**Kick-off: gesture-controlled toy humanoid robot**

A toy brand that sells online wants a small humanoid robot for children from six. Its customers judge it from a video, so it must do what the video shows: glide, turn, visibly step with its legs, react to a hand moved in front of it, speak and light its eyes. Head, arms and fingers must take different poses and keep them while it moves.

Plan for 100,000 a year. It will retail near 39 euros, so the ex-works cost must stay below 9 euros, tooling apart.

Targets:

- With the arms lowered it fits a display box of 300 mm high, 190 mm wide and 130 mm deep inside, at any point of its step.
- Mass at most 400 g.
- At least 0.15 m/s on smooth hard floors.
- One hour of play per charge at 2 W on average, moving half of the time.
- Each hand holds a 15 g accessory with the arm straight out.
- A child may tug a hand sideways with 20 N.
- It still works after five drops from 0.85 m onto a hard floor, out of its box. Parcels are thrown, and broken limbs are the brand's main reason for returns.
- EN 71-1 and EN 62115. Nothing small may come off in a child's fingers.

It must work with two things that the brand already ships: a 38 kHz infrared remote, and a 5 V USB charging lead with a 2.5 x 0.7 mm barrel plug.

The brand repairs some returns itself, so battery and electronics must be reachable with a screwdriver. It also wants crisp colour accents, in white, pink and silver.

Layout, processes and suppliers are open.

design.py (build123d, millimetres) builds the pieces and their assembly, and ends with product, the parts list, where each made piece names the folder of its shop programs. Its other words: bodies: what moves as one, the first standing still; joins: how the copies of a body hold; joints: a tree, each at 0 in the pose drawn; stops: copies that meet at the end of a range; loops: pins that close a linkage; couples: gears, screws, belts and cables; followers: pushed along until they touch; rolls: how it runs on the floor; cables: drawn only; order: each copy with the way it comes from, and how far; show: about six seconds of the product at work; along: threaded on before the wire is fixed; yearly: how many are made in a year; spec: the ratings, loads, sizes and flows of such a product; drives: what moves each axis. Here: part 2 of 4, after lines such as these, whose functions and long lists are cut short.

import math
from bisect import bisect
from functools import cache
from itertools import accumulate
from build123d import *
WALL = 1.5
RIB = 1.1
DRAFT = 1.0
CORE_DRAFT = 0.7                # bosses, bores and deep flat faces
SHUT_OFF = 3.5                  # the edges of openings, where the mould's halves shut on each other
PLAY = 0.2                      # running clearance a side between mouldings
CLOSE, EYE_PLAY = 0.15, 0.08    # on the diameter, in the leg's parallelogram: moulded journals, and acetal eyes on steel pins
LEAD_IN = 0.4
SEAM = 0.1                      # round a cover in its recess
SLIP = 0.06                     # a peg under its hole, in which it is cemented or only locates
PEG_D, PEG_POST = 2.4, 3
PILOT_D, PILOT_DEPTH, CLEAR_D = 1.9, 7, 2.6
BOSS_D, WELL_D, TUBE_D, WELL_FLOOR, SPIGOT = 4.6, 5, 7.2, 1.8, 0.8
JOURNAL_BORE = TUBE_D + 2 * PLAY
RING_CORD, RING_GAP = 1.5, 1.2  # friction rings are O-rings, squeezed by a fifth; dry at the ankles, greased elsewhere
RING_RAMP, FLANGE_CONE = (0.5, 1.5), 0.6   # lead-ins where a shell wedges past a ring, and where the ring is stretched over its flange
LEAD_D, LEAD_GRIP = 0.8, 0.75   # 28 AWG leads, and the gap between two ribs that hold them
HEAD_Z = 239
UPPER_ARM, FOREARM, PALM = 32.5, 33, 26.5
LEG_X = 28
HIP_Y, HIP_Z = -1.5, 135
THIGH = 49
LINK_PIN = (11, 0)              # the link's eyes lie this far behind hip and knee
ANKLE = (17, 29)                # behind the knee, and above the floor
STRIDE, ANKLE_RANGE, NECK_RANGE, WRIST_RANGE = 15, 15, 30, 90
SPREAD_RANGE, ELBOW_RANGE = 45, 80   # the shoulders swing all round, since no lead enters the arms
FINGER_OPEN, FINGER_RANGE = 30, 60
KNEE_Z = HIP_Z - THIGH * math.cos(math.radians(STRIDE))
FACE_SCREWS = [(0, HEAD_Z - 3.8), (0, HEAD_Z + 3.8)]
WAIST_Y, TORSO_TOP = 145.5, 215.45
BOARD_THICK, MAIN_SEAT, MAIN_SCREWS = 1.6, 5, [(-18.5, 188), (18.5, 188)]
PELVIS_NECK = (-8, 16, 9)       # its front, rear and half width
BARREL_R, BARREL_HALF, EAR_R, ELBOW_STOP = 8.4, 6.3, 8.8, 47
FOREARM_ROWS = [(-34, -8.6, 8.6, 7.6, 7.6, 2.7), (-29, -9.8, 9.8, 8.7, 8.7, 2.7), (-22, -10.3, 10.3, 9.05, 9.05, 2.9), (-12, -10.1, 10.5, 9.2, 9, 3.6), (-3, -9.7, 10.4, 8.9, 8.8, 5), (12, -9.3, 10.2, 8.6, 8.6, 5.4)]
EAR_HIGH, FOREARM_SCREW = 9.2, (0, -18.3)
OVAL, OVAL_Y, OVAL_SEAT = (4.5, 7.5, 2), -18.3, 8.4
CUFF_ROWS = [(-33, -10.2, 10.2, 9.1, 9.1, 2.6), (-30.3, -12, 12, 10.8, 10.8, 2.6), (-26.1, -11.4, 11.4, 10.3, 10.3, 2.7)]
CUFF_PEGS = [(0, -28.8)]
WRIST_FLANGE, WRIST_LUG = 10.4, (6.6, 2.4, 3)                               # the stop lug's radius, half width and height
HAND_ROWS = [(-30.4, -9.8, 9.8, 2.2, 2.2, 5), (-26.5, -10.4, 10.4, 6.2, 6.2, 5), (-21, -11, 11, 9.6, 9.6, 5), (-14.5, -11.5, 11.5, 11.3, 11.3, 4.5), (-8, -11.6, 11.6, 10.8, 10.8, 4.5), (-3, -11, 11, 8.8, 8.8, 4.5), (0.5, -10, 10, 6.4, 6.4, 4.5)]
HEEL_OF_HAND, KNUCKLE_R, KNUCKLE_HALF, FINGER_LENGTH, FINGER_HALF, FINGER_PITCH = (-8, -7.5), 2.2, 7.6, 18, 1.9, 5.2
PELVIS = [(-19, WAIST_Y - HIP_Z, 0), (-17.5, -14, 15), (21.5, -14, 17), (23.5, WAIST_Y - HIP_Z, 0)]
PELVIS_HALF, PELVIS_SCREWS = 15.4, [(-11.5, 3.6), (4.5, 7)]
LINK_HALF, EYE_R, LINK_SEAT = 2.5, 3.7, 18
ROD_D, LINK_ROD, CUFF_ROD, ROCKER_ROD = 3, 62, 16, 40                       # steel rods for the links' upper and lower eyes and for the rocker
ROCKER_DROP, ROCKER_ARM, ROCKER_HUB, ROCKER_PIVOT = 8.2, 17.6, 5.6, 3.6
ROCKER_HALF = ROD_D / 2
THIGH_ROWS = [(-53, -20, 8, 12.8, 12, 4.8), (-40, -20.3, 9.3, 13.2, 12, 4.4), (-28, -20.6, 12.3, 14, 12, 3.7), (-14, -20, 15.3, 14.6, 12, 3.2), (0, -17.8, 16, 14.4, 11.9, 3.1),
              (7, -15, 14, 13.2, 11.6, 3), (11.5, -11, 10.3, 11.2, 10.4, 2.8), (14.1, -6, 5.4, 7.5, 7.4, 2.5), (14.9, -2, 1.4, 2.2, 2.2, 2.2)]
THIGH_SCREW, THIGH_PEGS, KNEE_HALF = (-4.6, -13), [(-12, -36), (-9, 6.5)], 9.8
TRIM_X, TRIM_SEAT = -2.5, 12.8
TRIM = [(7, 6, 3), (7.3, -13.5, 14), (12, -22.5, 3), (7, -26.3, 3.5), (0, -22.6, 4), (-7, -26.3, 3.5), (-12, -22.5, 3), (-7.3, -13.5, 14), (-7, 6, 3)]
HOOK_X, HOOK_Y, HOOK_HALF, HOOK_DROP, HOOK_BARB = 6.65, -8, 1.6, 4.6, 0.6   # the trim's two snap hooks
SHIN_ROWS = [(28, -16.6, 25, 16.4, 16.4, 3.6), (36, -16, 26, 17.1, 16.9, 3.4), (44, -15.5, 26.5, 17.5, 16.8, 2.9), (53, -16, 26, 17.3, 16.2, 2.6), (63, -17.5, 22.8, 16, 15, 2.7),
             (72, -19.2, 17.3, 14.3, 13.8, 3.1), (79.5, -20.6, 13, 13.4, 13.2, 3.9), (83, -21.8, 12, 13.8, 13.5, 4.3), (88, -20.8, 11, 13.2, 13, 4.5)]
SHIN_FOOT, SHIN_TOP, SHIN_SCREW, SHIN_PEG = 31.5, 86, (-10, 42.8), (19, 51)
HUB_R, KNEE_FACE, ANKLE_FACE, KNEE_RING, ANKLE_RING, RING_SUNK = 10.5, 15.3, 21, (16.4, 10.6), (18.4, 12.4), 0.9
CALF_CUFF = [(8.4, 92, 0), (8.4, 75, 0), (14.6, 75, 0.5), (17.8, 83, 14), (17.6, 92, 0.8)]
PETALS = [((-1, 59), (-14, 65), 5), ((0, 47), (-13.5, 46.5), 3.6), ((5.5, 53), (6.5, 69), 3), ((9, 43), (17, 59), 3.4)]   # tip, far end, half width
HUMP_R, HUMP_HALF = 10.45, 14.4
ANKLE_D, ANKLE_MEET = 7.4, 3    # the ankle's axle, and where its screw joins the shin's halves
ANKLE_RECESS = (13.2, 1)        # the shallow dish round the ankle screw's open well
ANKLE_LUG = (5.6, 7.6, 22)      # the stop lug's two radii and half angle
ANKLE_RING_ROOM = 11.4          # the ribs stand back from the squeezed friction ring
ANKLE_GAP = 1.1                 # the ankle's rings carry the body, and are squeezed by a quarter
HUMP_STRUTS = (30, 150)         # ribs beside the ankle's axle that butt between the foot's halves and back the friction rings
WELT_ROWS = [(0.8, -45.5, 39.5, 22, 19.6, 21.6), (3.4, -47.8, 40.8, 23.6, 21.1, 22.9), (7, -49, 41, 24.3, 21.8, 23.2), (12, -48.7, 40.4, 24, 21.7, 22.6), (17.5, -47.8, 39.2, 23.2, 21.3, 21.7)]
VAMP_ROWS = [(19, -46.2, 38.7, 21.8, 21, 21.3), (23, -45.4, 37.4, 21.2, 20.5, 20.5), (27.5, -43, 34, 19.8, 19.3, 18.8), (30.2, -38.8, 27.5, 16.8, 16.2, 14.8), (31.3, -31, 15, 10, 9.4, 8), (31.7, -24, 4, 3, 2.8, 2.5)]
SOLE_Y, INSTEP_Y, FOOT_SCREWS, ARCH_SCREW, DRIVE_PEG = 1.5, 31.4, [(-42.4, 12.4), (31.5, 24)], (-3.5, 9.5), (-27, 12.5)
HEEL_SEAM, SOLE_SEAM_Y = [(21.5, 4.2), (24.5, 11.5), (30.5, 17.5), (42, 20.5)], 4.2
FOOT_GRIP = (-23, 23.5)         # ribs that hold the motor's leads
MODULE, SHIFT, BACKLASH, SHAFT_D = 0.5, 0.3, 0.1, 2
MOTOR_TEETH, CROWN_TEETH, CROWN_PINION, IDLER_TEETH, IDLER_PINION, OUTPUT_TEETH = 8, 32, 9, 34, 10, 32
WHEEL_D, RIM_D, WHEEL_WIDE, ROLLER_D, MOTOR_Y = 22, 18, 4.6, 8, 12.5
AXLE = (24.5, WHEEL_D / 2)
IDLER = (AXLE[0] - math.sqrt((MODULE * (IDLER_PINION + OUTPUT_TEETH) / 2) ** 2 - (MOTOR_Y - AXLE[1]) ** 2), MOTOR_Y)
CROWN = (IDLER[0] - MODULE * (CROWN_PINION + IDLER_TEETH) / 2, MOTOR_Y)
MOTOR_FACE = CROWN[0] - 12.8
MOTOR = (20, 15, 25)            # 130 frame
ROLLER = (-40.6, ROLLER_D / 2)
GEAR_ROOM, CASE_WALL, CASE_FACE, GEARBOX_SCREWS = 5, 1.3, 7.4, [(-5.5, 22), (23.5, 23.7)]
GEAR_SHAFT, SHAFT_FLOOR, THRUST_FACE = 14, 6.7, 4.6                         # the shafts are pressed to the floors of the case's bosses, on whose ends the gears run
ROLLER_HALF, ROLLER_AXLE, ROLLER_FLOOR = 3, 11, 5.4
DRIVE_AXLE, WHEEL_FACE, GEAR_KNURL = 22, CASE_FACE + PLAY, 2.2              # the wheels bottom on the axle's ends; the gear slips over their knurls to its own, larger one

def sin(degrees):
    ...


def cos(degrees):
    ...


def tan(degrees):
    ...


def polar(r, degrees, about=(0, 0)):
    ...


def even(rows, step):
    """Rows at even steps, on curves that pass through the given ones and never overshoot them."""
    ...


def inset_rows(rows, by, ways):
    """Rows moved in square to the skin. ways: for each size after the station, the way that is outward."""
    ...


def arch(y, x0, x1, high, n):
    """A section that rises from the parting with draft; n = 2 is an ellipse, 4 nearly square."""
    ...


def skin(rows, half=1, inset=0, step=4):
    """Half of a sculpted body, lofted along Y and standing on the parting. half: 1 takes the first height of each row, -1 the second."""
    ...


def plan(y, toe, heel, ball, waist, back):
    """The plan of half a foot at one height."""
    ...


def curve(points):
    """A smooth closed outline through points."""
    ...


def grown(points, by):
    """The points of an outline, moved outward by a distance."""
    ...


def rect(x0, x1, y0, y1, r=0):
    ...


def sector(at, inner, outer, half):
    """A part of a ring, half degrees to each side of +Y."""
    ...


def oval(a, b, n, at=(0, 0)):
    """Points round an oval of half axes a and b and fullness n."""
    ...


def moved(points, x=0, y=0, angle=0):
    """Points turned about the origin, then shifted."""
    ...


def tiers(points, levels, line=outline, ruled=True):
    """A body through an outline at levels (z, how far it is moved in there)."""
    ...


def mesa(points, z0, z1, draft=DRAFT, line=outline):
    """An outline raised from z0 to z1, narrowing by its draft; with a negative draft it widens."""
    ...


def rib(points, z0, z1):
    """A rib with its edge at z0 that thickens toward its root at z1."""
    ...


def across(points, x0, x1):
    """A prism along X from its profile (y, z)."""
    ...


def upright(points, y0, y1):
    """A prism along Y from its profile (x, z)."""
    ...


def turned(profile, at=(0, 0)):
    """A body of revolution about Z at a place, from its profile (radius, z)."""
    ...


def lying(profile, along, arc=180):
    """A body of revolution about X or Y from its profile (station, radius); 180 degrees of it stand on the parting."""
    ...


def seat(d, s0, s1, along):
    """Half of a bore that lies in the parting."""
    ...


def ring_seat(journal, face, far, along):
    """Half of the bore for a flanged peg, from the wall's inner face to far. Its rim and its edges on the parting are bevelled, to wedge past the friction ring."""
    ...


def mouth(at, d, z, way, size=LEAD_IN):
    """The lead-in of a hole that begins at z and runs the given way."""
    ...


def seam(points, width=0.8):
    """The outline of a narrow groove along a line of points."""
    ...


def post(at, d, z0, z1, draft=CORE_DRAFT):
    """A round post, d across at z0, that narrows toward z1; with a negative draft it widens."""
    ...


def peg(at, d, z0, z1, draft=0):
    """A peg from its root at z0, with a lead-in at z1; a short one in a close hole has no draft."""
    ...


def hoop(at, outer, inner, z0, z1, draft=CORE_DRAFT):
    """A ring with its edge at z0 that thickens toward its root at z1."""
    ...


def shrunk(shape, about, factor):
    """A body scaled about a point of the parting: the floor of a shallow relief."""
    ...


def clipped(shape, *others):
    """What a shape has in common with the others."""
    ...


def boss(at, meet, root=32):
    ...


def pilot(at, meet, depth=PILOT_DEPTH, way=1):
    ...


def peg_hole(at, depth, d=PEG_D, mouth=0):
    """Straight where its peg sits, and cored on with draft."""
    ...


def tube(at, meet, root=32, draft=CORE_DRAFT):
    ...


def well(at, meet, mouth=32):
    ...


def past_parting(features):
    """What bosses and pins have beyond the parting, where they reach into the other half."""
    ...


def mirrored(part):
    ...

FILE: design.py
# ---------------------------------------------------------------- Forearm: the origin is the elbow
ELBOW_MEET, EAR_BACK = 4, BARREL_HALF + PLAY
THRUST_D = 10.4                 # the land on the outer ear that takes the friction ring's push
WRIST_WALL = 2
FOREARM_BAND = [(-12, -13.9), (-7, -13), (-4.8, -11.4), (-3.9, -8.6)]       # the crease under the band in front of the elbow


def forearm_body(half, inset=0):
    """Its top edges meet the upper arm at the two ends of the elbow's range."""
    bottom = -FOREARM + inset * WRIST_WALL / WALL
    top = grown([(15, -40), (15, 15 / tan(ELBOW_STOP)), (0, 0), (-15, -15 * tan(ELBOW_STOP + ELBOW_RANGE - 90)), (-15, -40)], -inset)
    return clipped(skin(FOREARM_ROWS, half, inset), mesa([(top[0][0], bottom), *top[1:4], (top[4][0], bottom)], 0, 11, CORE_DRAFT))


def elbow_ear():
    return turned([(0, EAR_BACK), (EAR_R, EAR_BACK), (EAR_R - 0.05, EAR_HIGH, 0.8), (0, EAR_HIGH)])


def forearm_notches():
    return [post((0, 0), 2 * (BARREL_R + PLAY), 0, EAR_BACK, DRAFT), ring_seat(TUBE_D, WRIST_WALL - FOREARM, -FOREARM - 1, "Y")]


def wrist_stop():
    _, half, high = WRIST_LUG
    return rib(rect(-half - 2, -half, -FOREARM + 1, -FOREARM + WRIST_WALL + RING_GAP + high + 0.3), math.sqrt((WRIST_FLANGE / 2 + 0.25) ** 2 - half ** 2), 10)


def forearm_shell(half, inside):
    with BuildPart() as part:
        add(forearm_body(half))
        add(mesa(seam(FOREARM_BAND), 0, 11, 0).cut(skin(FOREARM_ROWS, half, 0.4)), mode=Mode.SUBTRACT)
        add(clipped(forearm_body(half, WALL), mesa(rect(-15, 15, -40, 15), 0, 11, 0).cut(post((0, 0), 2 * EAR_R - 1, EAR_BACK, 12, 0))).cut(wrist_stop(), *inside), mode=Mode.SUBTRACT)
        add(forearm_notches(), mode=Mode.SUBTRACT)
        add([elbow_ear(), *past_parting(inside)])
        add([post(at, PEG_D, 4.5, 11, 0) for at in CUFF_PEGS], mode=Mode.SUBTRACT)
    return part.part


def oval_recess():
    return mesa(oval(OVAL[0] + SEAM, OVAL[1] + SEAM, OVAL[2], (0, OVAL_Y)), OVAL_SEAT, 11, 0, curve)


OVAL_PEGS = [(0, OVAL_Y + 4.8), (0, OVAL_Y - 4.8)]


@cache
def make_forearm_outer_left():
    inside = [boss(FOREARM_SCREW, -1, 11), mesa(rect(-3.2, 3.2, OVAL_Y - 7.5, OVAL_Y + 7.5, 3), OVAL_SEAT - WALL, 11, -DRAFT)]
    with BuildPart() as part:
        add(forearm_shell(1, inside))
        add([boss((0, 0), -ELBOW_MEET, EAR_BACK + 0.5), post((0, 0), TUBE_D, BARREL_HALF - 2.2, EAR_BACK + 0.4, -CORE_DRAFT)])
        add(post((0, 0), THRUST_D, BARREL_HALF, EAR_BACK + 0.3, 0))
        add([pilot((0, 0), -ELBOW_MEET, PILOT_DEPTH + 3), pilot(FOREARM_SCREW, -1), oval_recess(), *(post(at, PEG_D, 5, 11, 0) for at in OVAL_PEGS)], mode=Mode.SUBTRACT)
        add(hoop((0, 0), 9.4, 7.6, EAR_HIGH - 0.45, EAR_HIGH + 1, 10), mode=Mode.SUBTRACT)
    return part.part


@cache
def make_forearm_inner_right():
    with BuildPart() as part:
        add(forearm_shell(-1, [tube(FOREARM_SCREW, 1, 11)]))
        add(post((0, 0), 10.8, EAR_BACK - 1, BARREL_HALF + RING_GAP - 0.05), mode=Mode.SUBTRACT)
        add(tube((0, 0), ELBOW_MEET, EAR_HIGH - 1))
        add([well((0, 0), ELBOW_MEET), well(FOREARM_SCREW, 1)], mode=Mode.SUBTRACT)
    return part.part


def make_forearm_outer_right():
    return mirrored(make_forearm_outer_left())


def make_forearm_inner_left():
    return mirrored(make_forearm_inner_right())


@cache
def make_forearm_oval():
    """Z runs from its seat."""
    line = oval(*OVAL)
    with BuildPart() as part:
        add(Solid.make_loft([Pos(0, 0, z) * curve([(x * k, y * k) for x, y in line]) for z, k in ((0, 1), (1, 0.97), (1.9, 0.86), (2.7, 0.63), (3.15, 0.35), (3.3, 0.1))]))
        add([peg((x, y - OVAL_Y), PEG_D - SLIP, 0, -1.6) for x, y in OVAL_PEGS])
    return part.part


CUFF_LINE = rect(-14, 14, CUFF_ROWS[0][0] + 0.1, CUFF_ROWS[-1][0] - 0.1)


def cuff_bore():
    return skin(FOREARM_ROWS, 1, -1.5 * SEAM)


@cache
def make_wrist_ring_half():
    with BuildPart() as part:
        add(Solid.make_loft([arch(*r[:4], r[5]) for r in CUFF_ROWS], ruled=True))
        add(mesa(CUFF_LINE, 0, 12, CORE_DRAFT), mode=Mode.INTERSECT)
        add(cuff_bore(), mode=Mode.SUBTRACT)
        add([peg(at, PEG_D - SLIP, 9.5, 7.4) for at in CUFF_PEGS])
    return part.part


# ---------------------------------------------------------------- Hand: the origin is the wrist's face
HAND_TOP = -0.1
THUMB_PEGS, THUMB_PEG_D = [(-7, -4.1), (7, -4.1)], 4.6
HEEL_POCKET = rect(-3.4, 3.4, HEEL_OF_HAND[0] + WALL, HAND_TOP - WALL, 0.8)
HINGE = (-PALM, 0)


def palm_hollow():
    """The inside of the hand's curl, as (y, z)."""
    return across([(HEEL_OF_HAND[0], -9), (HEEL_OF_HAND[0] - 0.2, 4.6, 3.6), (-19, 5, 6), (-PALM + 3.6, 0.6), (-PALM + 3.4, -9)], -14, 14)


def palm_pocket():
    return clipped(skin(HAND_ROWS[1:], 1, 2.2), mesa(rect(-12, 12, -PALM + 3.8, HEEL_OF_HAND[0] - 0.4), 0, 12))


def finger_sweep():
    """The room of the finger block's knuckle and root, from open to shut, as (y, z) about the hinge."""
    swing = lambda a, along, up: (-PALM - along * cos(a) - up * sin(a), -along * sin(a) + up * cos(a))
    shut = FINGER_OPEN + FINGER_RANGE
    return [swing(FINGER_OPEN, 0, FINGER_HALF), swing(FINGER_OPEN, 9, FINGER_HALF), swing(shut, 9, 3), swing(shut, 9, -FINGER_HALF), swing(shut, 0, -FINGER_HALF)]


def hand_hollows():
    half, r = KNUCKLE_HALF + PLAY, KNUCKLE_R + 0.3
    return [palm_hollow(), across(finger_sweep(), -14, 14), Pos(0, -PALM) * lying([(-half, 0), (-half, r), (half, r), (half, 0)], "X", 360)]


def hand_grooves():
    lines = [mesa(rect(k * FINGER_PITCH - 0.45, k * FINGER_PITCH + 0.45, -28.2, -15.6), 1, 13, 0) for k in (-1, 0, 1)]
    return Compound(lines[0].fuse(*lines[1:], mesa(rect(-10.2, 10.2, -15.9, -15.2), 1, 13, 0)).solids()).cut(shrunk(skin(HAND_ROWS, 1, 0, 3), (0, -12), 0.95))


def wrist_lug(y):
    r, half, high = WRIST_LUG
    return clipped(lying([(y, 0), (y, r), (y + high, r), (y + high, 0)], "Y", 360), mesa(rect(2, r + 1, y - 1, y + high + 1), -half, half, 0))


@cache
def make_hand_left():
    low, r, flange = HEEL_OF_HAND, TUBE_D / 2, WRIST_WALL + RING_GAP
    with BuildPart() as part:
        add(clipped(skin(HAND_ROWS, 1, 0, 3), mesa(rect(-14, 14, -PALM - 3.6, HAND_TOP), 0, 13, CORE_DRAFT)))
        add(hand_grooves(), mode=Mode.SUBTRACT)
        add(mesa([(-11.5, low[0], 0.6), (11.5, low[0], 0.6), (11, -3, 4), (10.1, HAND_TOP, 0.6), (-10.1, HAND_TOP, 0.6), (-11, -3, 4)], 0, low[1], CORE_DRAFT))
        add([palm_pocket(), mesa(HEEL_POCKET, low[1], 6.3, CORE_DRAFT), *(peg_hole(at, 13.3, THUMB_PEG_D, low[1]) for at in THUMB_PEGS)], mode=Mode.SUBTRACT)
        add(hand_hollows(), mode=Mode.SUBTRACT)
        for s in (-1, 1):
            x0, x1 = sorted((s * (KNUCKLE_HALF + PLAY), s * 11))
            add(Pos(0, -PALM) * lying([(x0, 0), (x0, 2.7), (x1, 2.7), (x1, 0)], "X", 360))
            add(across([(-PALM + FINGER_HALF, 1.8), (-PALM + FINGER_HALF, -4), (-PALM + FINGER_HALF + 1.4, -4), (-PALM + FINGER_HALF + 1.9, -2), (-PALM + FINGER_HALF + 1.95, 1.8)], *sorted((s * (KNUCKLE_HALF + PLAY + 0.1), s * 10.7))))
        add(lying([(-1, 0), (-1, 5.5), (0, 5.5), (0, r), (flange, r), (flange + 0.03, WRIST_FLANGE / 2), (flange + WALL - FLANGE_CONE, WRIST_FLANGE / 2), (flange + WALL - 0.07, WRIST_FLANGE / 2 - FLANGE_CONE), (flange + WALL, 0)], "Y", 360))
        add(wrist_lug(flange + 0.15))
        add([mesa(rect(-1, 1, 0.2, flange - 0.1, 0.5), s * 1.3, s * 4, -DRAFT) for s in (-1, 1)], mode=Mode.SUBTRACT)
        with BuildSketch(Plane.YZ):
            with Locations(HINGE):
                Circle(SHAFT_D / 2)
        extrude(amount=14, both=True, mode=Mode.SUBTRACT)
    return part.part


def make_hand_right():
    return mirrored(make_hand_left())


THUMB_EDGE = [(2, -7.5), (-8.15, -7.5), (-8.2, -2), (-14, -1.6), (-17.4, 1), (-25, 0.6)]


def thumb_front():
    """All that lies on the palm's side of the thumb."""
    return across([*THUMB_EDGE, (-25, 9), (2, 9)], -16, 14)


@cache
def make_thumb_left():
    """The thumb with the crease of its joint, and the cover of the hand's heel, whose two hollow pegs are cemented into the hand."""
    low = HEEL_OF_HAND
    line = [(-10.6, -1.6, 1), (-13.2, -14, 4), (-11.6, -22.5, 2.4), (-5.4, -22.5, 2.4), (-3.4, -1.6, 1)]
    back = lambda inset: across([(2, -9.2 + inset), (-16.5 + inset * 0.4, -9.1 + inset, 4), (-23.5 + inset * 1.3, -2 + inset * 0.2), (-23.5 + inset * 1.3, 4), (2, 4)], -16, 14)
    with BuildPart() as part:
        add(clipped(mesa(line, 3, -10), back(0)))
        add(mesa(rect(-11.2, 11.2, low[0], HAND_TOP - 0.3, 1.6), low[1], low[1] - 1.3, 8))
        add(thumb_front(), mode=Mode.SUBTRACT)
        add(across([(-13.2, -9.3), (-13.9, -8.65), (-14.6, -9.3)], -16, 0), mode=Mode.SUBTRACT)
        add(clipped(mesa([(-10.6, -9.6, 0.6), (-11.7, -14.2, 2.6), (-10.5, -20.8, 1), (-6.8, -20.8, 1), (-5.8, -9.6, 0.6)], 3, -10), back(WALL)), mode=Mode.SUBTRACT)
        add([peg(at, THUMB_PEG_D - SLIP, low[1], low[1] + 2.9) for at in THUMB_PEGS])
        add([post(at, 2.2, low[1], low[1] + 3, 0) for at in THUMB_PEGS], mode=Mode.SUBTRACT)
    return part.part


def make_thumb_right():
    return mirrored(make_thumb_left())


@cache
def make_finger_block():
    """Four rounded fingertips on one knuckle, with the crease of their last joint; X is the hinge, and they point to -Y."""
    root, tip, crease = -3, -FINGER_LENGTH, -FINGER_LENGTH / 2
    tips = [(-10, tip + 0.8, 2), (-6.1, tip + 0.6, 1.6), (-FINGER_PITCH, tip + 1.9, 0.2), (-4.3, tip + 0.1, 1.6), (-0.9, tip - 0.2, 1.6)]
    line = [(-10.4, root, 0.4), *tips, (0, tip + 1.4, 0.2), *((-x, y, r) for x, y, r in tips[::-1]), (10.4, root, 0.4)]
    with BuildPart() as part:
        for s in (-1, 1):
            add(tiers(line, [(0, 0), (s * 1.1, 0.05), (s * FINGER_HALF, 0.35)]))
        add(lying([(-KNUCKLE_HALF, 0), (-KNUCKLE_HALF, KNUCKLE_R), (KNUCKLE_HALF, KNUCKLE_R), (KNUCKLE_HALF, 0)], "X", 360))
        add(mesa(rect(-KNUCKLE_HALF, KNUCKLE_HALF, root - 0.6, 0), -FINGER_HALF, FINGER_HALF, 0))
        add([upright([(k * FINGER_PITCH, s * 0.9), (k * FINGER_PITCH + 0.9, s * 2.3), (k * FINGER_PITCH - 0.9, s * 2.3)], -FINGER_LENGTH - 1, -5) for k in (-1, 0, 1) for s in (-1, 1)], mode=Mode.SUBTRACT)
        add([across([(crease, s * 1.45), (crease + 0.7, s * 2.2), (crease - 0.7, s * 2.2)], -12, 12) for s in (-1, 1)], mode=Mode.SUBTRACT)
        with BuildSketch(Plane.YZ):
            Circle(SHAFT_D / 2)
        extrude(amount=KNUCKLE_HALF, both=True, mode=Mode.SUBTRACT)
    return part.part


# ---------------------------------------------------------------- Pelvis: the origin is the middle of the hip axis
PELVIS_TOP = WAIST_Y - HIP_Z
HIP_FLOOR = LEG_X + 7.5         # the thigh's floor under the hip screw's washer
HIP_END = HIP_FLOOR + WALL + PLAY
HIP_ROOT, HIP_TAPER = LEG_X - 12.2, 0.012   # where the hip's journal begins, and what its radius loses in a millimetre
LEAD_HOLE, LEAD_HOLE_D = (-8.5, -3.5), 3.6   # for the motor's leads, hidden between cheek and thigh
ROCKER_ANGLE = math.degrees(math.asin(ROCKER_DROP * tan(STRIDE) / ROCKER_ARM))


def pelvis_body(inset=0):
    """A band that bulges between two flat cheeks, and the flanged neck that the torso's shells close round."""
    front, rear, wide = PELVIS_NECK
    line = [(x, y + 6 if y > 0 else y, *r) for x, y, *r in grown(PELVIS, -inset)]
    band = tiers(line, [(0, 0), (5, 0.35), (9.6 - inset, 1.2)], ruled=False)
    block = clipped(band.fuse(mesa(grown(line, -1.6), 0, PELVIS_HALF - inset, 1.5)), mesa(rect(-30, 30, -30, PELVIS_TOP - inset), 0, 16, CORE_DRAFT))
    neck = mesa(rect(front + inset, rear - inset, PELVIS_TOP - 2.5, PELVIS_TOP + 3.1 + inset), 0, wide - inset, CORE_DRAFT)
    return block.fuse(neck) if inset else block.fuse(neck, mesa(rect(front - 1.5, rear + 1.5, PELVIS_TOP + WALL + 0.35, PELVIS_TOP + 3.2), 0, wide + 1.5, CORE_DRAFT))


def rocker_slot():
    """Its ends stop the stride."""
    reach = PELVIS_HALF * tan(ROCKER_ANGLE) + ROCKER_HALF / cos(ROCKER_ANGLE)
    return rect(-reach, reach, -ROCKER_DROP - ROCKER_HALF - 0.25, -ROCKER_DROP + ROCKER_HALF + 0.25)


def hip_radius(z):
    """Of the hip's journal, at a distance from the middle of the pelvis."""
    return TUBE_D / 2 - HIP_TAPER * (z - HIP_ROOT)


def lead_slot():
    """From the lead hole up through the neck, so that the motor's leads are laid into the closed pelvis from the side with their plug on"""
    return mesa(seam([(LEAD_HOLE[0] + 1, LEAD_HOLE[1]), (PELVIS_NECK[0] + 3.3, PELVIS_TOP + 5)], LEAD_D + 0.4), PELVIS_NECK[2] - WALL - 0.5, 17, -3)


def pelvis_notches():
    return [seat(ROCKER_PIVOT + CLOSE, -ROCKER_DROP - 4.55, -ROCKER_DROP + 5, "Y")]


def rod_relief():
    """The link rod's bore is cored wider behind its straight seat."""
    return post(LINK_PIN, ROD_D + 0.5, 11, LINK_SEAT)


def pelvis_bores():
    return [post((0, 0), 4.4, 12, HIP_END - 9), rod_relief(), post(LINK_PIN, ROD_D + 0.05, 11, LEG_X, 0)]


def pelvis_shell(inside):
    gap, end = ROCKER_HUB / 2 + 0.15, HIP_FLOOR - PLAY
    bearings = [rib(rect(-3.6, 3.6, -ROCKER_DROP + gap, -ROCKER_DROP + gap + WALL), 0, 16), rib(rect(-3.6, 3.6, -15, -ROCKER_DROP - gap), 0, 16)]
    braces = [post(LINK_PIN, 6.2, 12, 16, -3), post((0, 0), 7.6, 12, 16, -3), rib(rect(0, 24, -0.7, 0.7), 12.1, 16), rib(rect(-4.8, 4.8, -15, -3.2), 12.2, 16)]
    with BuildPart() as part:
        add(pelvis_body())
        add(pelvis_body(WALL).cut(*bearings, *braces, *inside), mode=Mode.SUBTRACT)
        add(past_parting(inside))
        add(turned([(0, 14.5), (5.2, 14.5), (5.2, HIP_ROOT), (hip_radius(HIP_ROOT), HIP_ROOT), (hip_radius(end - LEAD_IN), end - LEAD_IN), (hip_radius(end) - LEAD_IN, end), (BOSS_D / 2, end), (BOSS_D / 2, HIP_END), (0, HIP_END)]))
        add(turned([(0, 14.5), (4.2, 14.5), (4.2, PELVIS_HALF), (2.95, PELVIS_HALF, 1.1), (2.7, LEG_X - LINK_HALF - PLAY), (0, LEG_X - LINK_HALF - PLAY)], LINK_PIN))
        add([*pelvis_notches(), *pelvis_bores(), mesa(rocker_slot(), 12.2, 17, 0), post(LEAD_HOLE, LEAD_HOLE_D, 11, 17, 0).fuse(lead_slot()), pilot((0, 0), HIP_END, 8, -1)], mode=Mode.SUBTRACT)
    return part.part

@cache
def make_pelvis_left():
    with BuildPart() as part:
        add(pelvis_shell([tube(at, -3, 16) for at in PELVIS_SCREWS]))
        add([well(at, -3) for at in PELVIS_SCREWS], mode=Mode.SUBTRACT)
    return part.part


@cache
def make_pelvis_right():
    with BuildPart() as part:
        add(pelvis_shell([boss(at, 3, 16) for at in PELVIS_SCREWS]))
        add([pilot(at, 3, PELVIS_HALF - WALL - 3) for at in PELVIS_SCREWS], mode=Mode.SUBTRACT)
    return mirrored(part.part)


@cache
def make_rocker():
    """Carries the rod that couples the thighs in opposition. Z is its upright pivot, X the rod's bore"""
    r, end = ROCKER_HUB / 2 - 0.1, 5
    with BuildPart() as part:
        add(lying([(-end, 0), (-end, r, 0.4), (end, r, 0.4), (end, 0)], "X", 360))
        add([post((0, 0), 5, 0, s * ROCKER_HUB / 2) for s in (-1, 1)])
        add([peg((0, 0), ROCKER_PIVOT, 0, s * (ROCKER_HUB / 2 + WALL)) for s in (-1, 1)])
        with BuildSketch(Plane.YZ):
            Circle(ROD_D / 2 - 0.03)
        extrude(amount=end, both=True, mode=Mode.SUBTRACT)
    return part.part


# ---------------------------------------------------------------- Thigh: the origin is the hip
KNEE = (0, -THIGH)
KNEE_MEET = 3.5
KNEE_D = TUBE_D + 2 * (KNEE_MEET + SPIGOT) * tan(CORE_DRAFT)               # the shin's journal, on the parting
# The window for the rocker's rod is close at its waist and flares both ways; the one for the leads passes their plug
ROCKER_WINDOW, ROCKER_WAIST, ROCKER_FLARE = rect(-ROCKER_HALF - 0.1, ROCKER_HALF + 0.1, -ROCKER_DROP - 2.3, -ROCKER_DROP + 2), LEG_X - ROCKER_ARM, 8
LEAD_WINDOW = moved(rect(-2.6, 2.6, -4.2, 4.2, 1), *LEAD_HOLE, 22)


@cache
def thigh_skin(half, inset=0):
    return skin(THIGH_ROWS, half, inset)


def knee_tongue(inset=0):
    """The part of the thigh that turns between the shin's hubs and closes the gap in front."""
    front = [(*polar(17.6, a, KNEE), 12) for a in (188, 168)]
    line = [(*polar(17.4, 203, KNEE), 1.7), *front, (-13.5, -THIGH + 16, 1.7), (6, -THIGH + 16, 1.7), (7.6, -THIGH - 1, 8), (3, -THIGH - 7.6, 6)]
    return mesa(grown(line, -inset), 0, KNEE_HALF - inset, CORE_DRAFT)


def thigh_body(half, inset=0):
    """Its front edge comes down on the shin at the end of the stride."""
    front = moved([(-30, SHIN_TOP - KNEE_Z + SEAM), (-6, SHIN_TOP - KNEE_Z + SEAM)], *KNEE, -STRIDE)
    line = grown([*front, (4, -THIGH + 7.2), (30, -THIGH + 13), (30, 30), (-30, 30)], -inset)
    upper = clipped(thigh_skin(half, inset), mesa(line, 0, 16, CORE_DRAFT)).cut(post(KNEE, 2 * (HUB_R + 0.4 + inset), 0, 16, -CORE_DRAFT))
    return upper.fuse(knee_tongue(inset))


def thigh_notches():
    """The slot for the link behind the knee, and the way down for the motor's leads."""
    slot = [(5.6, -THIGH - 3), (14, -THIGH - 3), (14, -THIGH + 16.5), (3, -THIGH + 16.5), (3, -THIGH + 5.5), (5.3, -THIGH + 2.4)]
    return [mesa(slot, 0, LINK_HALF + 0.4, 0), mesa(rect(-12.5, -6.5, -THIGH - 9, -THIGH - 4), 0, 2.2, 0)]


def hip_window(half):
    """The opening behind the hip for the pelvis's pin and the link's eye."""
    line = [(6.5, -9.2, 0.5), (20, -9.2), (20, 16), (6.5, 16)]
    return mesa(line, 0, LINK_HALF + 0.8, SHUT_OFF) if half > 0 else mesa(line, 0, 14, -SHUT_OFF)


def knee_window():
    return mesa(moved(rect(-19, -14.6, -3.4, 2.2), *KNEE), 5.6, 11, 0)


def knee_bore():
    return post(KNEE, KNEE_D + CLOSE, 0, 12, -CORE_DRAFT).fuse(mouth(KNEE, KNEE_D + CLOSE + 0.2, KNEE_HALF, -1, 0.3))


def trim_line():
    return moved(TRIM, TRIM_X)


@cache
def make_thigh_outer_left():
    floor, catch = HIP_FLOOR - LEG_X, HOOK_X + SEAM
    bore = lambda z: (hip_radius(LEG_X + z) + CLOSE / 2, z)
    at_hook = lambda s, x0, x1, half: moved(rect(*sorted((s * x0, s * x1)), -half, half), TRIM_X, HOOK_Y)
    ledges = [rib(at_hook(s, catch + 0.05, catch + 1.3, HOOK_HALF + 0.9), TRIM_SEAT - HOOK_DROP, 13) for s in (-1, 1)]
    windows = [mesa(at_hook(s, catch - 1.8, catch, HOOK_HALF + PLAY), 7, 14, 0) for s in (-1, 1)]
    inside = [*ledges, mesa(grown(trim_line(), 1), TRIM_SEAT - WALL, 16, 0), post((0, 0), 10, 3.5, 16, -CORE_DRAFT), hoop(KNEE, 10, 6, 0, 12), tube(THIGH_SCREW, 0, 16), *(post(at, BOSS_D, 0, 16, -CORE_DRAFT) for at in THIGH_PEGS)]
    with BuildPart() as part:
        add(thigh_body(1))
        add(thigh_body(1, WALL).cut(*inside), mode=Mode.SUBTRACT)
        add(past_parting(inside))
        add([trim_recess(), *thigh_notches(), hip_window(1), well(THIGH_SCREW, 0), knee_bore(), *(peg_hole(at, 10.8) for at in THIGH_PEGS), *windows], mode=Mode.SUBTRACT)
        add(turned([(0, 3), bore(3), bore(floor), (BOSS_D / 2 + PLAY, floor), (BOSS_D / 2 + PLAY, floor + WALL), (3.8, floor + WALL), (3.9, 16), (0, 16)]), mode=Mode.SUBTRACT)
    return part.part


def trim_recess():
    return mesa(grown(trim_line(), SEAM), TRIM_SEAT, 17, 0)


@cache
def make_thigh_inner_right():
    webs = [rib(moved(rect(0, 9, -RIB / 2, RIB / 2), *at, angle), 0.5, 16) for at, angle in zip((*THIGH_PEGS, THIGH_PEGS[1]), (180, 180, 90))]
    inside = [*webs, post((0, 0), 10, 6, 16, -CORE_DRAFT), rib(grown(ROCKER_WINDOW, 1.4), 8.4, 16), hoop(KNEE, 10, 6, 0, 12), boss(THIGH_SCREW, 0, 16), *(post(at, PEG_POST, 0, 16, -CORE_DRAFT) for at in THIGH_PEGS)]
    with BuildPart() as part:
        add(thigh_body(-1))
        add(thigh_body(-1, WALL).cut(*inside), mode=Mode.SUBTRACT)
        add([*thigh_notches(), hip_window(-1), knee_window(), pilot(THIGH_SCREW, 0, 10.3), knee_bore(), mesa(LEAD_WINDOW, 7.5, 13, 0)], mode=Mode.SUBTRACT)
        add(turned([(0, 5), *((hip_radius(LEG_X - z) + CLOSE / 2, z) for z in (5, 13)), (0, 13)]), mode=Mode.SUBTRACT)
        add(tiers(ROCKER_WINDOW, [(z, -abs(z - ROCKER_WAIST) * tan(ROCKER_FLARE)) for z in (8, ROCKER_WAIST, 13)]), mode=Mode.SUBTRACT)
        add([peg(at, PEG_D - SLIP, 0, -3) for at in THIGH_PEGS])
    return part.part


def make_thigh_outer_right():
    return mirrored(make_thigh_outer_left())


def make_thigh_inner_left():
    return mirrored(make_thigh_inner_right())


@cache
def make_thigh_trim():
    """Leaves the hip's and the thigh's screws open through two slots, which suit either leg; its rim is cemented into the recess, and its hooks, which go on with 11 N, hold it while the cement sets. Z runs from its seat."""
    crest, root = HOOK_X + HOOK_BARB, -HOOK_DROP - 0.04
    hook = [(HOOK_X - 1.2, 3), (HOOK_X - 0.95, root - 2), (HOOK_X - 0.1, root - 2), (crest, root - 0.75), (crest, root), (HOOK_X, root), (HOOK_X, 0.5), (HOOK_X - 0.25, 3)]
    with BuildPart() as part:
        add(tiers(TRIM, [(0, 0), (2.6, 0.1), (3.5, 0.5), (4.1, 1.3), (4.4, 2.5)]))
        add(tiers(TRIM, [(0, 1.4), (2.3, 1.5), (2.9, 2.2)]), mode=Mode.SUBTRACT)
        add([upright([(s * x, z) for x, z in hook], HOOK_Y - HOOK_HALF, HOOK_Y + HOOK_HALF) for s in (-1, 1)])
        with BuildSketch():
            for x, y in ((0, 0), THIGH_SCREW):
                with Locations((0, y)):
                    SlotCenterToCenter(2 * abs(x - TRIM_X), WELL_D)
        extrude(amount=6, mode=Mode.SUBTRACT)
    return part.part


@cache
def make_leg_link():
    """With the thigh it makes a parallelogram that keeps the body upright. The origin is its upper eye."""
    path, half = [(0, 0), (-1.4, -7), (-5.6, -24), (-5.6, -35), (-0.8, -41.5), (0, -THIGH)], 2.5
    band = grown(path + [(30, -THIGH / 2)], half)[1:5], grown(path + [(30, -THIGH / 2)], -half)[1:5]
    line = [(-half, 0), *((*p, r) for p, r in zip(band[0], (6, 14, 8, 3))), (-half, -THIGH), (half, -THIGH), *((*p, r) for p, r in zip(band[1][::-1], (7, 3, 9, 9))), (half, 0)]
    with BuildPart() as part:
        for s in (-1, 1):
            add([mesa(line, 0, s * LINK_HALF), *(post(at, 2 * EYE_R, 0, s * LINK_HALF, DRAFT) for at in (path[0], path[-1]))])
        with BuildSketch():
            with Locations(path[0], path[-1]):
                Circle((ROD_D + EYE_PLAY) / 2)
        extrude(amount=LINK_HALF, both=True, mode=Mode.SUBTRACT)
        add([mouth(at, ROD_D + EYE_PLAY, s * LINK_HALF, -s) for at in (path[0], path[-1]) for s in (-1, 1)], mode=Mode.SUBTRACT)
    return part.part


# ---------------------------------------------------------------- Shin: the origin is on the floor under the knee
KNEE_AT = (0, KNEE_Z)
CUFF_PIN = (LINK_PIN[0], KNEE_Z + LINK_PIN[1])
CUFF_HALF = 10.9


@cache
def shin_skin(half, inset=0):
    return skin(SHIN_ROWS, half, inset)


def hub(at, face, ring, z0, inset):
    r = HUB_R + 0.2 - inset
    return turned([(0, z0), (r, z0), (r - 0.5, face - 1.6 - inset, 1), (ring / 2 + 0.5 - inset * 0.6, face - inset * 1.4), (0, face - inset * 1.4)], at)


def skirt_corner(half, inset=0):
    """The calf's side plates end above the instep, where the shin narrows to tilt in the foot."""
    front = [(-25, 52), (-12, 39.6, 10)] if half > 0 else [(-25, 43.4)]
    narrow = upright([(-17.5 + inset, 0), (-16.2 + inset, 5 - inset * 0.4, 6), (-9.5 + inset * 0.6, 11.6 - inset * 0.8, 9), (12, 14.9 - inset), (12, 0)], 15, 60)
    return mesa(grown([*front, (8.6, 33.2), (8.6, 20), (-25, 20)], inset), 0, 20, -CORE_DRAFT).cut(narrow)


def shin_body(half, inset=0):
    """It is open at both ends, whose rims lean so that the mould's halves can shut on each other there."""
    ends = rect(-40, 40, SHIN_FOOT, SHIN_TOP)
    calf = clipped(shin_skin(half, inset), mesa(ends, 0, 19, 3)).cut(skirt_corner(half, inset))
    cuff = mesa(grown(CALF_CUFF, -inset), 0, CUFF_HALF - inset)
    return calf.fuse(cuff, hub(KNEE_AT, KNEE_FACE, KNEE_RING[0], 0, inset), hub(ANKLE, ANKLE_FACE, ANKLE_RING[0], 0, inset))


def shin_notches():
    """Room for the thigh's tongue, for the link, for the foot's hump, and for the ankle's friction ring."""
    return [post(KNEE_AT, 2 * HUB_R + 1.1, 0, KNEE_HALF + PLAY, 3).cut(mesa(rect(8.5, 20, 70, 91.6), 0, 12, -1.5)), mesa(rect(6, 15.4, 82, 95), 0, LINK_HALF + 0.4, 0), post(ANKLE, 2 * HUB_R + 1.5, 0, HUMP_HALF + 0.3, 3),
            mesa(rect(5, 11, 78, SHIN_TOP - 0.1), 0, CUFF_HALF - WALL, 1.5), post(ANKLE, ANKLE_RING_ROOM, HUMP_HALF, HUMP_HALF + ANKLE_GAP + 0.1)]


def petals():
    lines = []
    for tip, end, half in PETALS:
        length, angle = math.dist(tip, end), math.degrees(math.atan2(end[1] - tip[1], end[0] - tip[0]))
        lines.append(mesa(moved([(-1.5, 0, 0.5), (0.7 * length, -half * 1.1, half), (length + 0.8, 0, half * 0.7), (0.7 * length, half * 1.1, half)], *tip, angle), 5, 20, 0))
    return Compound(lines).cut(shin_skin(1, 0.45))


def ring_groove(at, face, ring):
    return hoop(at, ring[0] + 2 * SEAM, ring[1], face - RING_SUNK, face + 1, 0)


def ankle_journal(half):
    """Half of the axle that runs through the foot: the outer half's boss butts in the inner half's tube, and their screw draws both shoulders onto the friction rings. With the lug that limits the ankle"""
    shoulder, r, land, (inner, outer, spread) = HUMP_HALF + ANKLE_GAP, ANKLE_D / 2, HUMP_HALF - WALL - 0.5, ANKLE_LUG
    if half > 0:
        shank = [(0, ANKLE_MEET), (BOSS_D / 2, ANKLE_MEET), (BOSS_D / 2 + (land - LEAD_IN - ANKLE_MEET) * tan(CORE_DRAFT), land - LEAD_IN), (r - LEAD_IN, land - LEAD_IN)]
    else:
        tip = -ANKLE_MEET - SPIGOT
        shank = [(0, tip), (r - (land - tip) * tan(CORE_DRAFT), tip)]
    return [turned([*shank, (r - 0.01, land), (r + 0.02, shoulder), (5.2, shoulder), (5.25, 19.5), (0, 19.5)], ANKLE),
            mesa(sector(ANKLE, inner, outer, spread), HUMP_HALF - WALL, 19.5, -DRAFT), mesa(sector(ANKLE, 4.5, inner + 0.5, spread - 2), shoulder + 0.1, 19.5, -DRAFT)]


def ankle_ribs():
    """They carry the hub's side loads up into the calf"""
    return [rib(moved(rect(4.6, reach, -RIB / 2, RIB / 2), *ANKLE, angle), edge, 20) for angle, reach, edge in ((85, 21, 3), (122, 30, 8))]


def shin_shell(half, inside):
    with BuildPart() as part:
        add(shin_body(half))
        if half > 0:
            add(petals(), mode=Mode.SUBTRACT)
        add(shin_body(half, WALL).cut(*inside, *ankle_ribs(), mesa(rect(7.9, 12, KNEE_Z - 4.5, KNEE_Z + 4.5), KNEE_HALF + PLAY, 15, -2)), mode=Mode.SUBTRACT)
        add(shin_notches(), mode=Mode.SUBTRACT)
        add([*past_parting(inside), *ankle_journal(half), post(KNEE_AT, 10, KNEE_HALF + 0.15, KNEE_FACE - WALL, -CORE_DRAFT)])
    return part.part


def cuff_post():
    return post(CUFF_PIN, 5.6, LINK_HALF + PLAY, 10.2, -CORE_DRAFT).cut(mouth(CUFF_PIN, ROD_D, LINK_HALF + PLAY, 1, 0.3))


@cache
def make_shin_outer_left():
    with BuildPart() as part:
        add(shin_shell(1, [boss(SHIN_SCREW, 2, 19), post(SHIN_PEG, BOSS_D, 0, 19, -CORE_DRAFT)]))
        add([boss(KNEE_AT, KNEE_MEET, 12), peg(KNEE_AT, KNEE_D + 2 * 12 * tan(CORE_DRAFT), 12, 6, CORE_DRAFT), cuff_post()])
        add([pilot(ANKLE, ANKLE_MEET, 15), post(CUFF_PIN, ROD_D - 0.06, LINK_HALF, CUFF_ROD / 2, 0)], mode=Mode.SUBTRACT)
        add([pilot(KNEE_AT, KNEE_MEET, PILOT_DEPTH + 2), pilot(SHIN_SCREW, 2, 9), peg_hole(SHIN_PEG, 12), ring_groove(KNEE_AT, KNEE_FACE, KNEE_RING), ring_groove(ANKLE, ANKLE_FACE, ANKLE_RING)], mode=Mode.SUBTRACT)
    return part.part


@cache
def make_shin_inner_right():
    with BuildPart() as part:
        add(shin_shell(-1, [tube(SHIN_SCREW, -2, 19), post(SHIN_PEG, PEG_POST, 0, 19, -CORE_DRAFT)]))
        add([tube(KNEE_AT, -KNEE_MEET, 12), cuff_post(), peg(SHIN_PEG, PEG_D - SLIP, 0, -3)])
        add([well(KNEE_AT, -KNEE_MEET), well(SHIN_SCREW, -2), post(CUFF_PIN, ROD_D + 0.2, LINK_HALF, CUFF_ROD / 2 + 0.6), ring_groove(KNEE_AT, KNEE_FACE, (11.4, 7.6))], mode=Mode.SUBTRACT)
        add([well(ANKLE, -ANKLE_MEET), post(ANKLE, ANKLE_RECESS[0], ANKLE_FACE - ANKLE_RECESS[1], ANKLE_FACE + 1, -DRAFT)], mode=Mode.SUBTRACT)
    return part.part


def make_shin_outer_right():
    return mirrored(make_shin_outer_left())


def make_shin_inner_left():
    return mirrored(make_shin_inner_right())


def hub_ring(outer, inner):
    with BuildPart() as part:
        add(turned([(inner / 2 + SLIP, 0), (outer / 2, 0), (outer / 2, 1.4, 0.4), (inner / 2 + SLIP, 1.4, 0.3)]))
    return part.part


def make_knee_ring():
    return hub_ring(*KNEE_RING)


def make_ankle_ring():
    return hub_ring(*ANKLE_RING)


# ---------------------------------------------------------------- Foot: drawn about the same origin as the shin
@cache
def foot_skin(inset=0):
    """The welt, its ledge round the toe, and the vamp above."""
    welt, vamp = (inset_rows(rows, inset, (-1, 1, 1, 1, 1)) for rows in (WELT_ROWS, VAMP_ROWS))
    lofts = [even(welt, 3.5), [welt[-1], vamp[0]], even(vamp, 5)]
    lower, ledge, upper = (Solid.make_loft([plan(*row) for row in rows]) for rows in lofts)
    return lower.fuse(ledge, upper)


def hump(inset=0):
    return turned([(0, 0), (HUMP_R - inset, 0), (HUMP_R - 0.4 - inset, HUMP_HALF - inset), (0, HUMP_HALF - inset)], ANKLE)


def hub_hollow(inset=0):
    """Where the shin's ankle hub lies in the foot."""
    return post(ANKLE, 2 * (HUB_R + 0.4 + inset), HUMP_HALF - inset, 26, -CORE_DRAFT)


def foot_body(inset=0):
    shoe = clipped(foot_skin(inset), mesa(rect(-60, 60, SOLE_Y + inset, INSTEP_Y - inset), 0, 26, DRAFT))
    return shoe.cut(hub_hollow(inset)).fuse(hump(inset))


def foot_notches():
    """The opening that the shin tilts in, and the windows for the drive's belly, the wheels and the roller."""
    instep = upright([(-18.4, 0), (-17.8, 5.4, 6), (-11.3, 12.1, 9), (12, 15.6), (12, 0)], 24.5, 34).cut(hump())
    wide, x = CASE_FACE + WHEEL_WIDE + 0.9, AXLE[0]
    belly = upright([(-4.3, 0), (-3.9, GEAR_ROOM + CASE_WALL + 0.3), (x - 9.6, GEAR_ROOM + CASE_WALL + 0.3), (x - 9.2, wide), (x + 9.2, wide), (x + 10, 0)], 0, 3.8)
    roller = upright([(ROLLER[0] - 4.6, 0), (ROLLER[0] - 4.2, 6.6), (ROLLER[0] + 4.5, 6.6), (ROLLER[0] + 4.9, 0)], 0, 3.8)
    return [instep, belly, roller]


def ankle_slot():
    inner, outer, half = ANKLE_LUG
    return mesa(sector(ANKLE, inner - 0.25, outer + 0.25, half + ANKLE_RANGE + 0.2), HUMP_HALF - 2, HUMP_HALF + 1, 0)


def foot_seams():
    """The edge of the sole, and the heel's counter."""
    lines = mesa(seam([(-52, SOLE_SEAM_Y), (44, SOLE_SEAM_Y)]), 0, 26, 0).fuse(mesa(seam(HEEL_SEAM), 0, 26, 0))
    return lines.cut(foot_skin(0.35))


def foot_shell(inside):
    inside = [*inside, hoop(DRIVE_PEG, 5.4, 3.2, MOTOR[0] / 2 + CASE_WALL + SEAM, 26), rib(rect(FOOT_GRIP[0] - RIB / 2, FOOT_GRIP[0] + RIB / 2, FOOT_GRIP[1] - 1.6, INSTEP_Y + 1), LEAD_GRIP / 2, 26)]
    inside += [rib(moved(rect(JOURNAL_BORE / 2 + 0.3, HUMP_R, -RIB / 2, RIB / 2), *ANKLE, angle), 0, HUMP_HALF) for angle in HUMP_STRUTS]
    with BuildPart() as part:
        add(foot_body())
        add(foot_seams(), mode=Mode.SUBTRACT)
        add(foot_body(WALL).cut(*inside), mode=Mode.SUBTRACT)
        add(past_parting(inside))
        add([*foot_notches(), ankle_slot(), post(ANKLE, JOURNAL_BORE, HUMP_HALF - 2, HUMP_HALF + 1, 0)], mode=Mode.SUBTRACT)
    return part.part


ARCH_MEET = 12.5
FOOT_WELLS = [*((at, SPIGOT) for at in FOOT_SCREWS), (ARCH_SCREW, ARCH_MEET)]


@cache
def make_foot_outer_left():
    with BuildPart() as part:
        add(foot_shell([*(boss(at, -SPIGOT) for at in FOOT_SCREWS), rib(moved(rect(0, 6, -1.9, 1.9), *FOOT_SCREWS[1], 35), 0, 26), hoop(ARCH_SCREW, TUBE_D, BOSS_D + 0.3, ARCH_MEET - 2, 26)]))
        add([pilot(at, -SPIGOT, 14) for at in FOOT_SCREWS], mode=Mode.SUBTRACT)
    return part.part


@cache
def make_foot_inner_right():
    with BuildPart() as part:
        add(foot_shell([tube(*s) for s in FOOT_WELLS]))
        add([well(*s) for s in FOOT_WELLS], mode=Mode.SUBTRACT)
    return part.part


def make_foot_outer_right():
    return mirrored(make_foot_outer_left())


def make_foot_inner_left():
    return mirrored(make_foot_inner_right())


# ---------------------------------------------------------------- Drive: the same in both feet
GEARBOX_MEET = 1.5
CRADLE = (MOTOR_FACE - MOTOR[2] - SEAM, MOTOR_FACE + SEAM)
IDLER_PLANE, OUTPUT_PLANE = (2.3, THRUST_FACE - 0.1), (-1.1, 1.4)


def motor_pocket(more):
    """Half of the motor's section, as (y, z)."""
    r, flat = MOTOR[0] / 2 + more, MOTOR[1] / 2 + more
    corner = math.sqrt(r * r - flat * flat)
    edges = [Edge.make_line((-flat - 0.08, 0), (flat + 0.08, 0)), Edge.make_line((flat + 0.08, 0), (flat, corner)), Edge.make_three_point_arc((flat, corner), (0, r), (-flat, corner)), Edge.make_line((-flat, corner), (-flat - 0.08, 0))]
    return Pos(MOTOR_Y, 0) * Face(Wire(edges))


def cradle(inset):
    more = SEAM + 1.05 * (1 - inset / CASE_WALL)
    x0, x1 = CRADLE[0] - CASE_WALL + inset, CRADLE[1] + CASE_WALL - inset
    return clipped(Solid.extrude(Plane.YZ.offset(x0 - 1) * motor_pocket(more), (x1 - x0 + 2, 0, 0)), mesa(rect(x0 - 0.1, x1 + 0.1, 0, 30), 0, 13, CORE_DRAFT))


def gear_room(inset):
    more, high = (CASE_WALL - inset) * 0.8, GEAR_ROOM + CASE_WALL - inset
    bays = [post(at, 2 * (r + more), 0, high) for at, r in ((CROWN, 8.95), (IDLER, 9.25), (AXLE, 8.75))]
    return bays[0].fuse(*bays[1:], mesa(rect(CRADLE[1] + max(inset, 0.5), CROWN[0], MOTOR_Y - 4.2 - more, MOTOR_Y + 4.2 + more), 0, high, CORE_DRAFT))


def gearbox_notches():
    """Seats for the motor's two bosses, and the way in for its leads."""
    return [Pos(0, MOTOR_Y) * seat(6.1, CRADLE[1] - 1, CRADLE[1] + 3, "X"), Pos(0, MOTOR_Y) * seat(10.2, CRADLE[0] - 3, CRADLE[0] + 1, "X"), mesa(rect(CRADLE[0] + 0.6, CRADLE[0] + 8.2, MOTOR_Y + 5.8, 24), 0, 4.6, SHUT_OFF)]


ROLLER_CHEEK = [(ROLLER[0] - 2.4, ROLLER[1] - 2.2, 2), (CRADLE[0] + 0.5, ROLLER[1] - 0.6, 0), (CRADLE[0] + 0.5, 7, 0), (ROLLER[0] - 2.4, 6.6, 2)]


def gearbox_shell(lugs):
    with BuildPart() as part:
        add([gear_room(0), cradle(0), mesa(ROLLER_CHEEK, 3.6, 6.3, 0), *lugs, post(ARCH_SCREW, BOSS_D, ARCH_MEET, GEAR_ROOM, -CORE_DRAFT), peg(DRIVE_PEG, 3.1, MOTOR[0] / 2, MOTOR[0] / 2 + 4.5, CORE_DRAFT)])
        add([post(at, 4.6, GEAR_ROOM, CASE_FACE) for at in (AXLE, IDLER, CROWN)])
        add([gear_room(CASE_WALL), cradle(CASE_WALL), *gearbox_notches()], mode=Mode.SUBTRACT)
        add(post(ROLLER, 4, ROLLER_HALF + PLAY, 4, 0))
        add([post(AXLE, SHAFT_D + 0.1, 4, 8, 0), mouth(AXLE, SHAFT_D + 0.1, GEAR_ROOM, 1), pilot(ARCH_SCREW, ARCH_MEET, 6.7, -1)], mode=Mode.SUBTRACT)
    return part.part


@cache
def make_gearbox_case():
    with BuildPart() as part:
        add(gearbox_shell([post(at, TUBE_D, 0, GEAR_ROOM + CASE_WALL - 0.1) for at in GEARBOX_SCREWS]))
        add([post(at, BOSS_D, -GEARBOX_MEET, 0.5, -CORE_DRAFT) for at in GEARBOX_SCREWS])
        add([post(at, d, THRUST_FACE, GEAR_ROOM + 0.5, 0) for at, d in ((IDLER, 4.4), (CROWN, 3.6))])
        add([pilot(at, -GEARBOX_MEET, 6.7) for at in GEARBOX_SCREWS], mode=Mode.SUBTRACT)
        for at, face, floor in ((IDLER, THRUST_FACE, SHAFT_FLOOR), (CROWN, THRUST_FACE, SHAFT_FLOOR), (ROLLER, ROLLER_HALF + PLAY, ROLLER_FLOOR)):
            add([post(at, SHAFT_D - 0.06, face, floor, 0), mouth(at, SHAFT_D - 0.06, face, 1, 0.2)], mode=Mode.SUBTRACT)
    return part.part


@cache
def make_gearbox_lid():
    """The crown gear's flat back runs on a boss, which keeps its gates off the wall."""
    thrust = -CROWN_BACK + 0.1
    with BuildPart() as part:
        add(gearbox_shell([post(at, TUBE_D, 0, GEAR_ROOM + CASE_WALL - 0.1) for at in GEARBOX_SCREWS]))
        add(post(CROWN, 4, thrust, GEAR_ROOM + 0.5, 0))
        add([*(well(at, GEARBOX_MEET) for at in GEARBOX_SCREWS), *(post(at, BOSS_D + 0.3, 0, GEARBOX_MEET - 0.4, 0) for at in GEARBOX_SCREWS)], mode=Mode.SUBTRACT)
        for at, face in ((IDLER, GEAR_ROOM), (CROWN, thrust), (ROLLER, ROLLER_HALF + PLAY)):
            add([post(at, SHAFT_D + 0.08, face, CASE_FACE + 1, 0), mouth(at, SHAFT_D + 0.08, face, 1)], mode=Mode.SUBTRACT)
    return mirrored(part.part)


def teeth(count, shift):
    """An involute wheel of 20 degrees with a tooth on +X."""
    pitch = MODULE * count / 2
    base, root, tip = pitch * cos(20), pitch + MODULE * (shift - 1.25), pitch + MODULE * (shift + (0.85 if shift > 0 else 1))
    involute = lambda r: math.tan(a := math.acos(min(base / r, 1))) - a
    half = lambda r: math.degrees((MODULE * (math.pi / 2 + 2 * shift * tan(20)) - BACKLASH / 2) / (2 * pitch) + involute(pitch) - involute(r))
    start, edges = max(base, root), []
    for k in range(count):
        a, step = 360 * k / count, 360 / count
        for s in (-1, 1):
            edges.append(Edge.make_three_point_arc(*(polar(r, a + s * half(r)) for r in (start, (start + tip) / 2, tip))))
            edges += [Edge.make_line(polar(root, a + s * half(start)), polar(start, a + s * half(start)))] if start > root + 0.01 else []
        edges += [Edge.make_line(polar(tip, a - half(tip)), polar(tip, a + half(tip))), Edge.make_line(*(polar(start if start <= root + 0.01 else root, b) for b in (a + half(start), a + step - half(start))))]
    return Face(Wire(edges))


def toothed(count, shift, z0, z1):
    return Solid.extrude(Pos(0, 0, z0) * teeth(count, shift), (0, 0, z1 - z0))


@cache
def make_motor_pinion():
    with BuildPart() as part:
        add(toothed(MOTOR_TEETH, SHIFT + 0.1, 0, 4.5))
        add(post((0, 0), SHAFT_D - 0.06, 0, 4.5, 0), mode=Mode.SUBTRACT)
    return part.part


CROWN_BACK, CROWN_ROOT, CROWN_TIP = -4.2, -2.8, -1.75
WHEEL_BACK, TYRE_BACK = 0.4, 1.3


@cache
def make_crown_gear():
    """A face wheel that the motor's pinion drives, with the first pinion on its hub."""
    tooth = across([(-0.5, CROWN_ROOT - 0.1), (0.5, CROWN_ROOT - 0.1), (0.1, CROWN_TIP), (-0.1, CROWN_TIP)], 7.5, 8.45)
    with BuildPart() as part:
        add(turned([(0, CROWN_BACK), (8.5, CROWN_BACK), (8.5, CROWN_ROOT), (3, CROWN_ROOT), (2.9, IDLER_PLANE[0] - 0.4), (0, IDLER_PLANE[0] - 0.4)]))
        with PolarLocations(0, CROWN_TEETH):
            add(tooth)
        add(toothed(CROWN_PINION, SHIFT, IDLER_PLANE[0] - 0.4, IDLER_PLANE[1]))
        add(post((0, 0), SHAFT_D + 0.1, -GEAR_ROOM, GEAR_ROOM, 0), mode=Mode.SUBTRACT)
    return part.part


@cache
def make_compound_gear():
    with BuildPart() as part:
        add([toothed(IDLER_TEETH, -SHIFT, *IDLER_PLANE), toothed(IDLER_PINION, SHIFT, OUTPUT_PLANE[0] - 0.3, IDLER_PLANE[0])])
        add(post((0, 0), 3.9, OUTPUT_PLANE[0], -GEAR_ROOM + 0.1))
        add(post((0, 0), SHAFT_D + 0.1, -GEAR_ROOM, GEAR_ROOM, 0), mode=Mode.SUBTRACT)
    return part.part


@cache
def make_output_gear():
    with BuildPart() as part:
        add([toothed(OUTPUT_TEETH, -SHIFT, *OUTPUT_PLANE), post((0, 0), 5, OUTPUT_PLANE[0], -GEAR_ROOM + 2 * PLAY)])
        add([post((0, 0), GEAR_KNURL - 0.06, -GEAR_ROOM, GEAR_ROOM, 0), mouth((0, 0), GEAR_KNURL - 0.06, OUTPUT_PLANE[1], -1, 0.3)], mode=Mode.SUBTRACT)
    return part.part


@cache
def make_drive_wheel():
    """Z runs outward from the face of the hub, whose blind bore sets the axle's end float."""
    r, w, floor = RIM_D / 2, WHEEL_WIDE, DRIVE_AXLE / 2 - WHEEL_FACE
    with BuildPart() as part:
        add(turned([(SHAFT_D / 2 + 0.25, 0), (2.5, 0), (2.6, WHEEL_BACK), (r + 0.8, WHEEL_BACK), (r + 0.8, TYRE_BACK), (r, TYRE_BACK), (r - 0.045, w), (r - 1.2, w), (r - 1.3, 1.7), (2.5, 1.7), (2.4, w), (0, w), (0, floor), (SHAFT_D / 2 - 0.03, floor), (SHAFT_D / 2 - 0.03, 0.3)]))
    return part.part


@cache
def make_tyre():
    """Moulded 3% under the rim, and stretched on."""
    bore = RIM_D / 2 - 0.27
    with BuildPart() as part:
        add(turned([(bore, TYRE_BACK), (WHEEL_D / 2, TYRE_BACK, 0.6), (WHEEL_D / 2, WHEEL_WIDE, 0.6), (bore, WHEEL_WIDE)]))
    return part.part


@cache
def make_roller():
    r, bore = ROLLER_D / 2, SHAFT_D / 2 + 0.05
    with BuildPart() as part:
        add(turned([(bore, -ROLLER_HALF), (r - 0.25, -ROLLER_HALF, 0.5), (r, 0), (r - 0.25, ROLLER_HALF, 0.5), (bore, ROLLER_HALF)]))
    return part.part


# ---------------------------------------------------------------- Boards, bare, with the parts' side on top
EYE_BOARD, SENSOR_BOARD, MAIN_BOARD = (30, 16), (32, 42), (44, 42)
SENSOR_Y, MAIN_Y = 181, 179
BOARD_HOLE = 2.7
# JST series: pitch, length beyond the pins, depth, height of the header, and height with the plug in it. Connectors on the main board: series, ways and place.
JST = {"PH": (2, 3.9, 4.5, 6, 8), "ZH": (1.5, 3, 3.5, 4.5, 5.6)}
CONNECTORS = {"Speaker": ("PH", 2, (-12, 17)), "Head": ("PH", 4, (0, 17)), "Cell": ("PH", 3, (12, 17)), "Right motor": ("PH", 2, (-12, 10)), "Chest": ("ZH", 8, (0, 10)), "Left motor": ("PH", 2, (12, 10))}
HEADER_WALL, HEADER_FLOOR = 0.5, 1.2
# Plated holes in the sensor board and solder pads on the back of the eye board, for their harnesses
CHEST_PADS = [(x, 7) for x in range(-7, 8, 2)]
HEAD_PADS = [(x, -5.6) for x in (-7, -5, 5, 7)]
RECEIVER_PADS = [(x, 5.6) for x in (4.6, 6.6, 8.6)]
MOTOR_TABS = [(-3, 1.6 - MOTOR[2]), (3, 1.6 - MOTOR[2])]
SPEAKER_TABS = [(-3, 10.6), (-6, 9.2)]


def board(size, holes):
    with BuildPart() as part:
        with BuildSketch():
            Rectangle(*size)
            with Locations(*holes):
                Circle(BOARD_HOLE / 2, mode=Mode.SUBTRACT)
        extrude(amount=BOARD_THICK)
    return part.part


EYE_HOLES = moved(FACE_SCREWS, 0, -HEAD_Z)
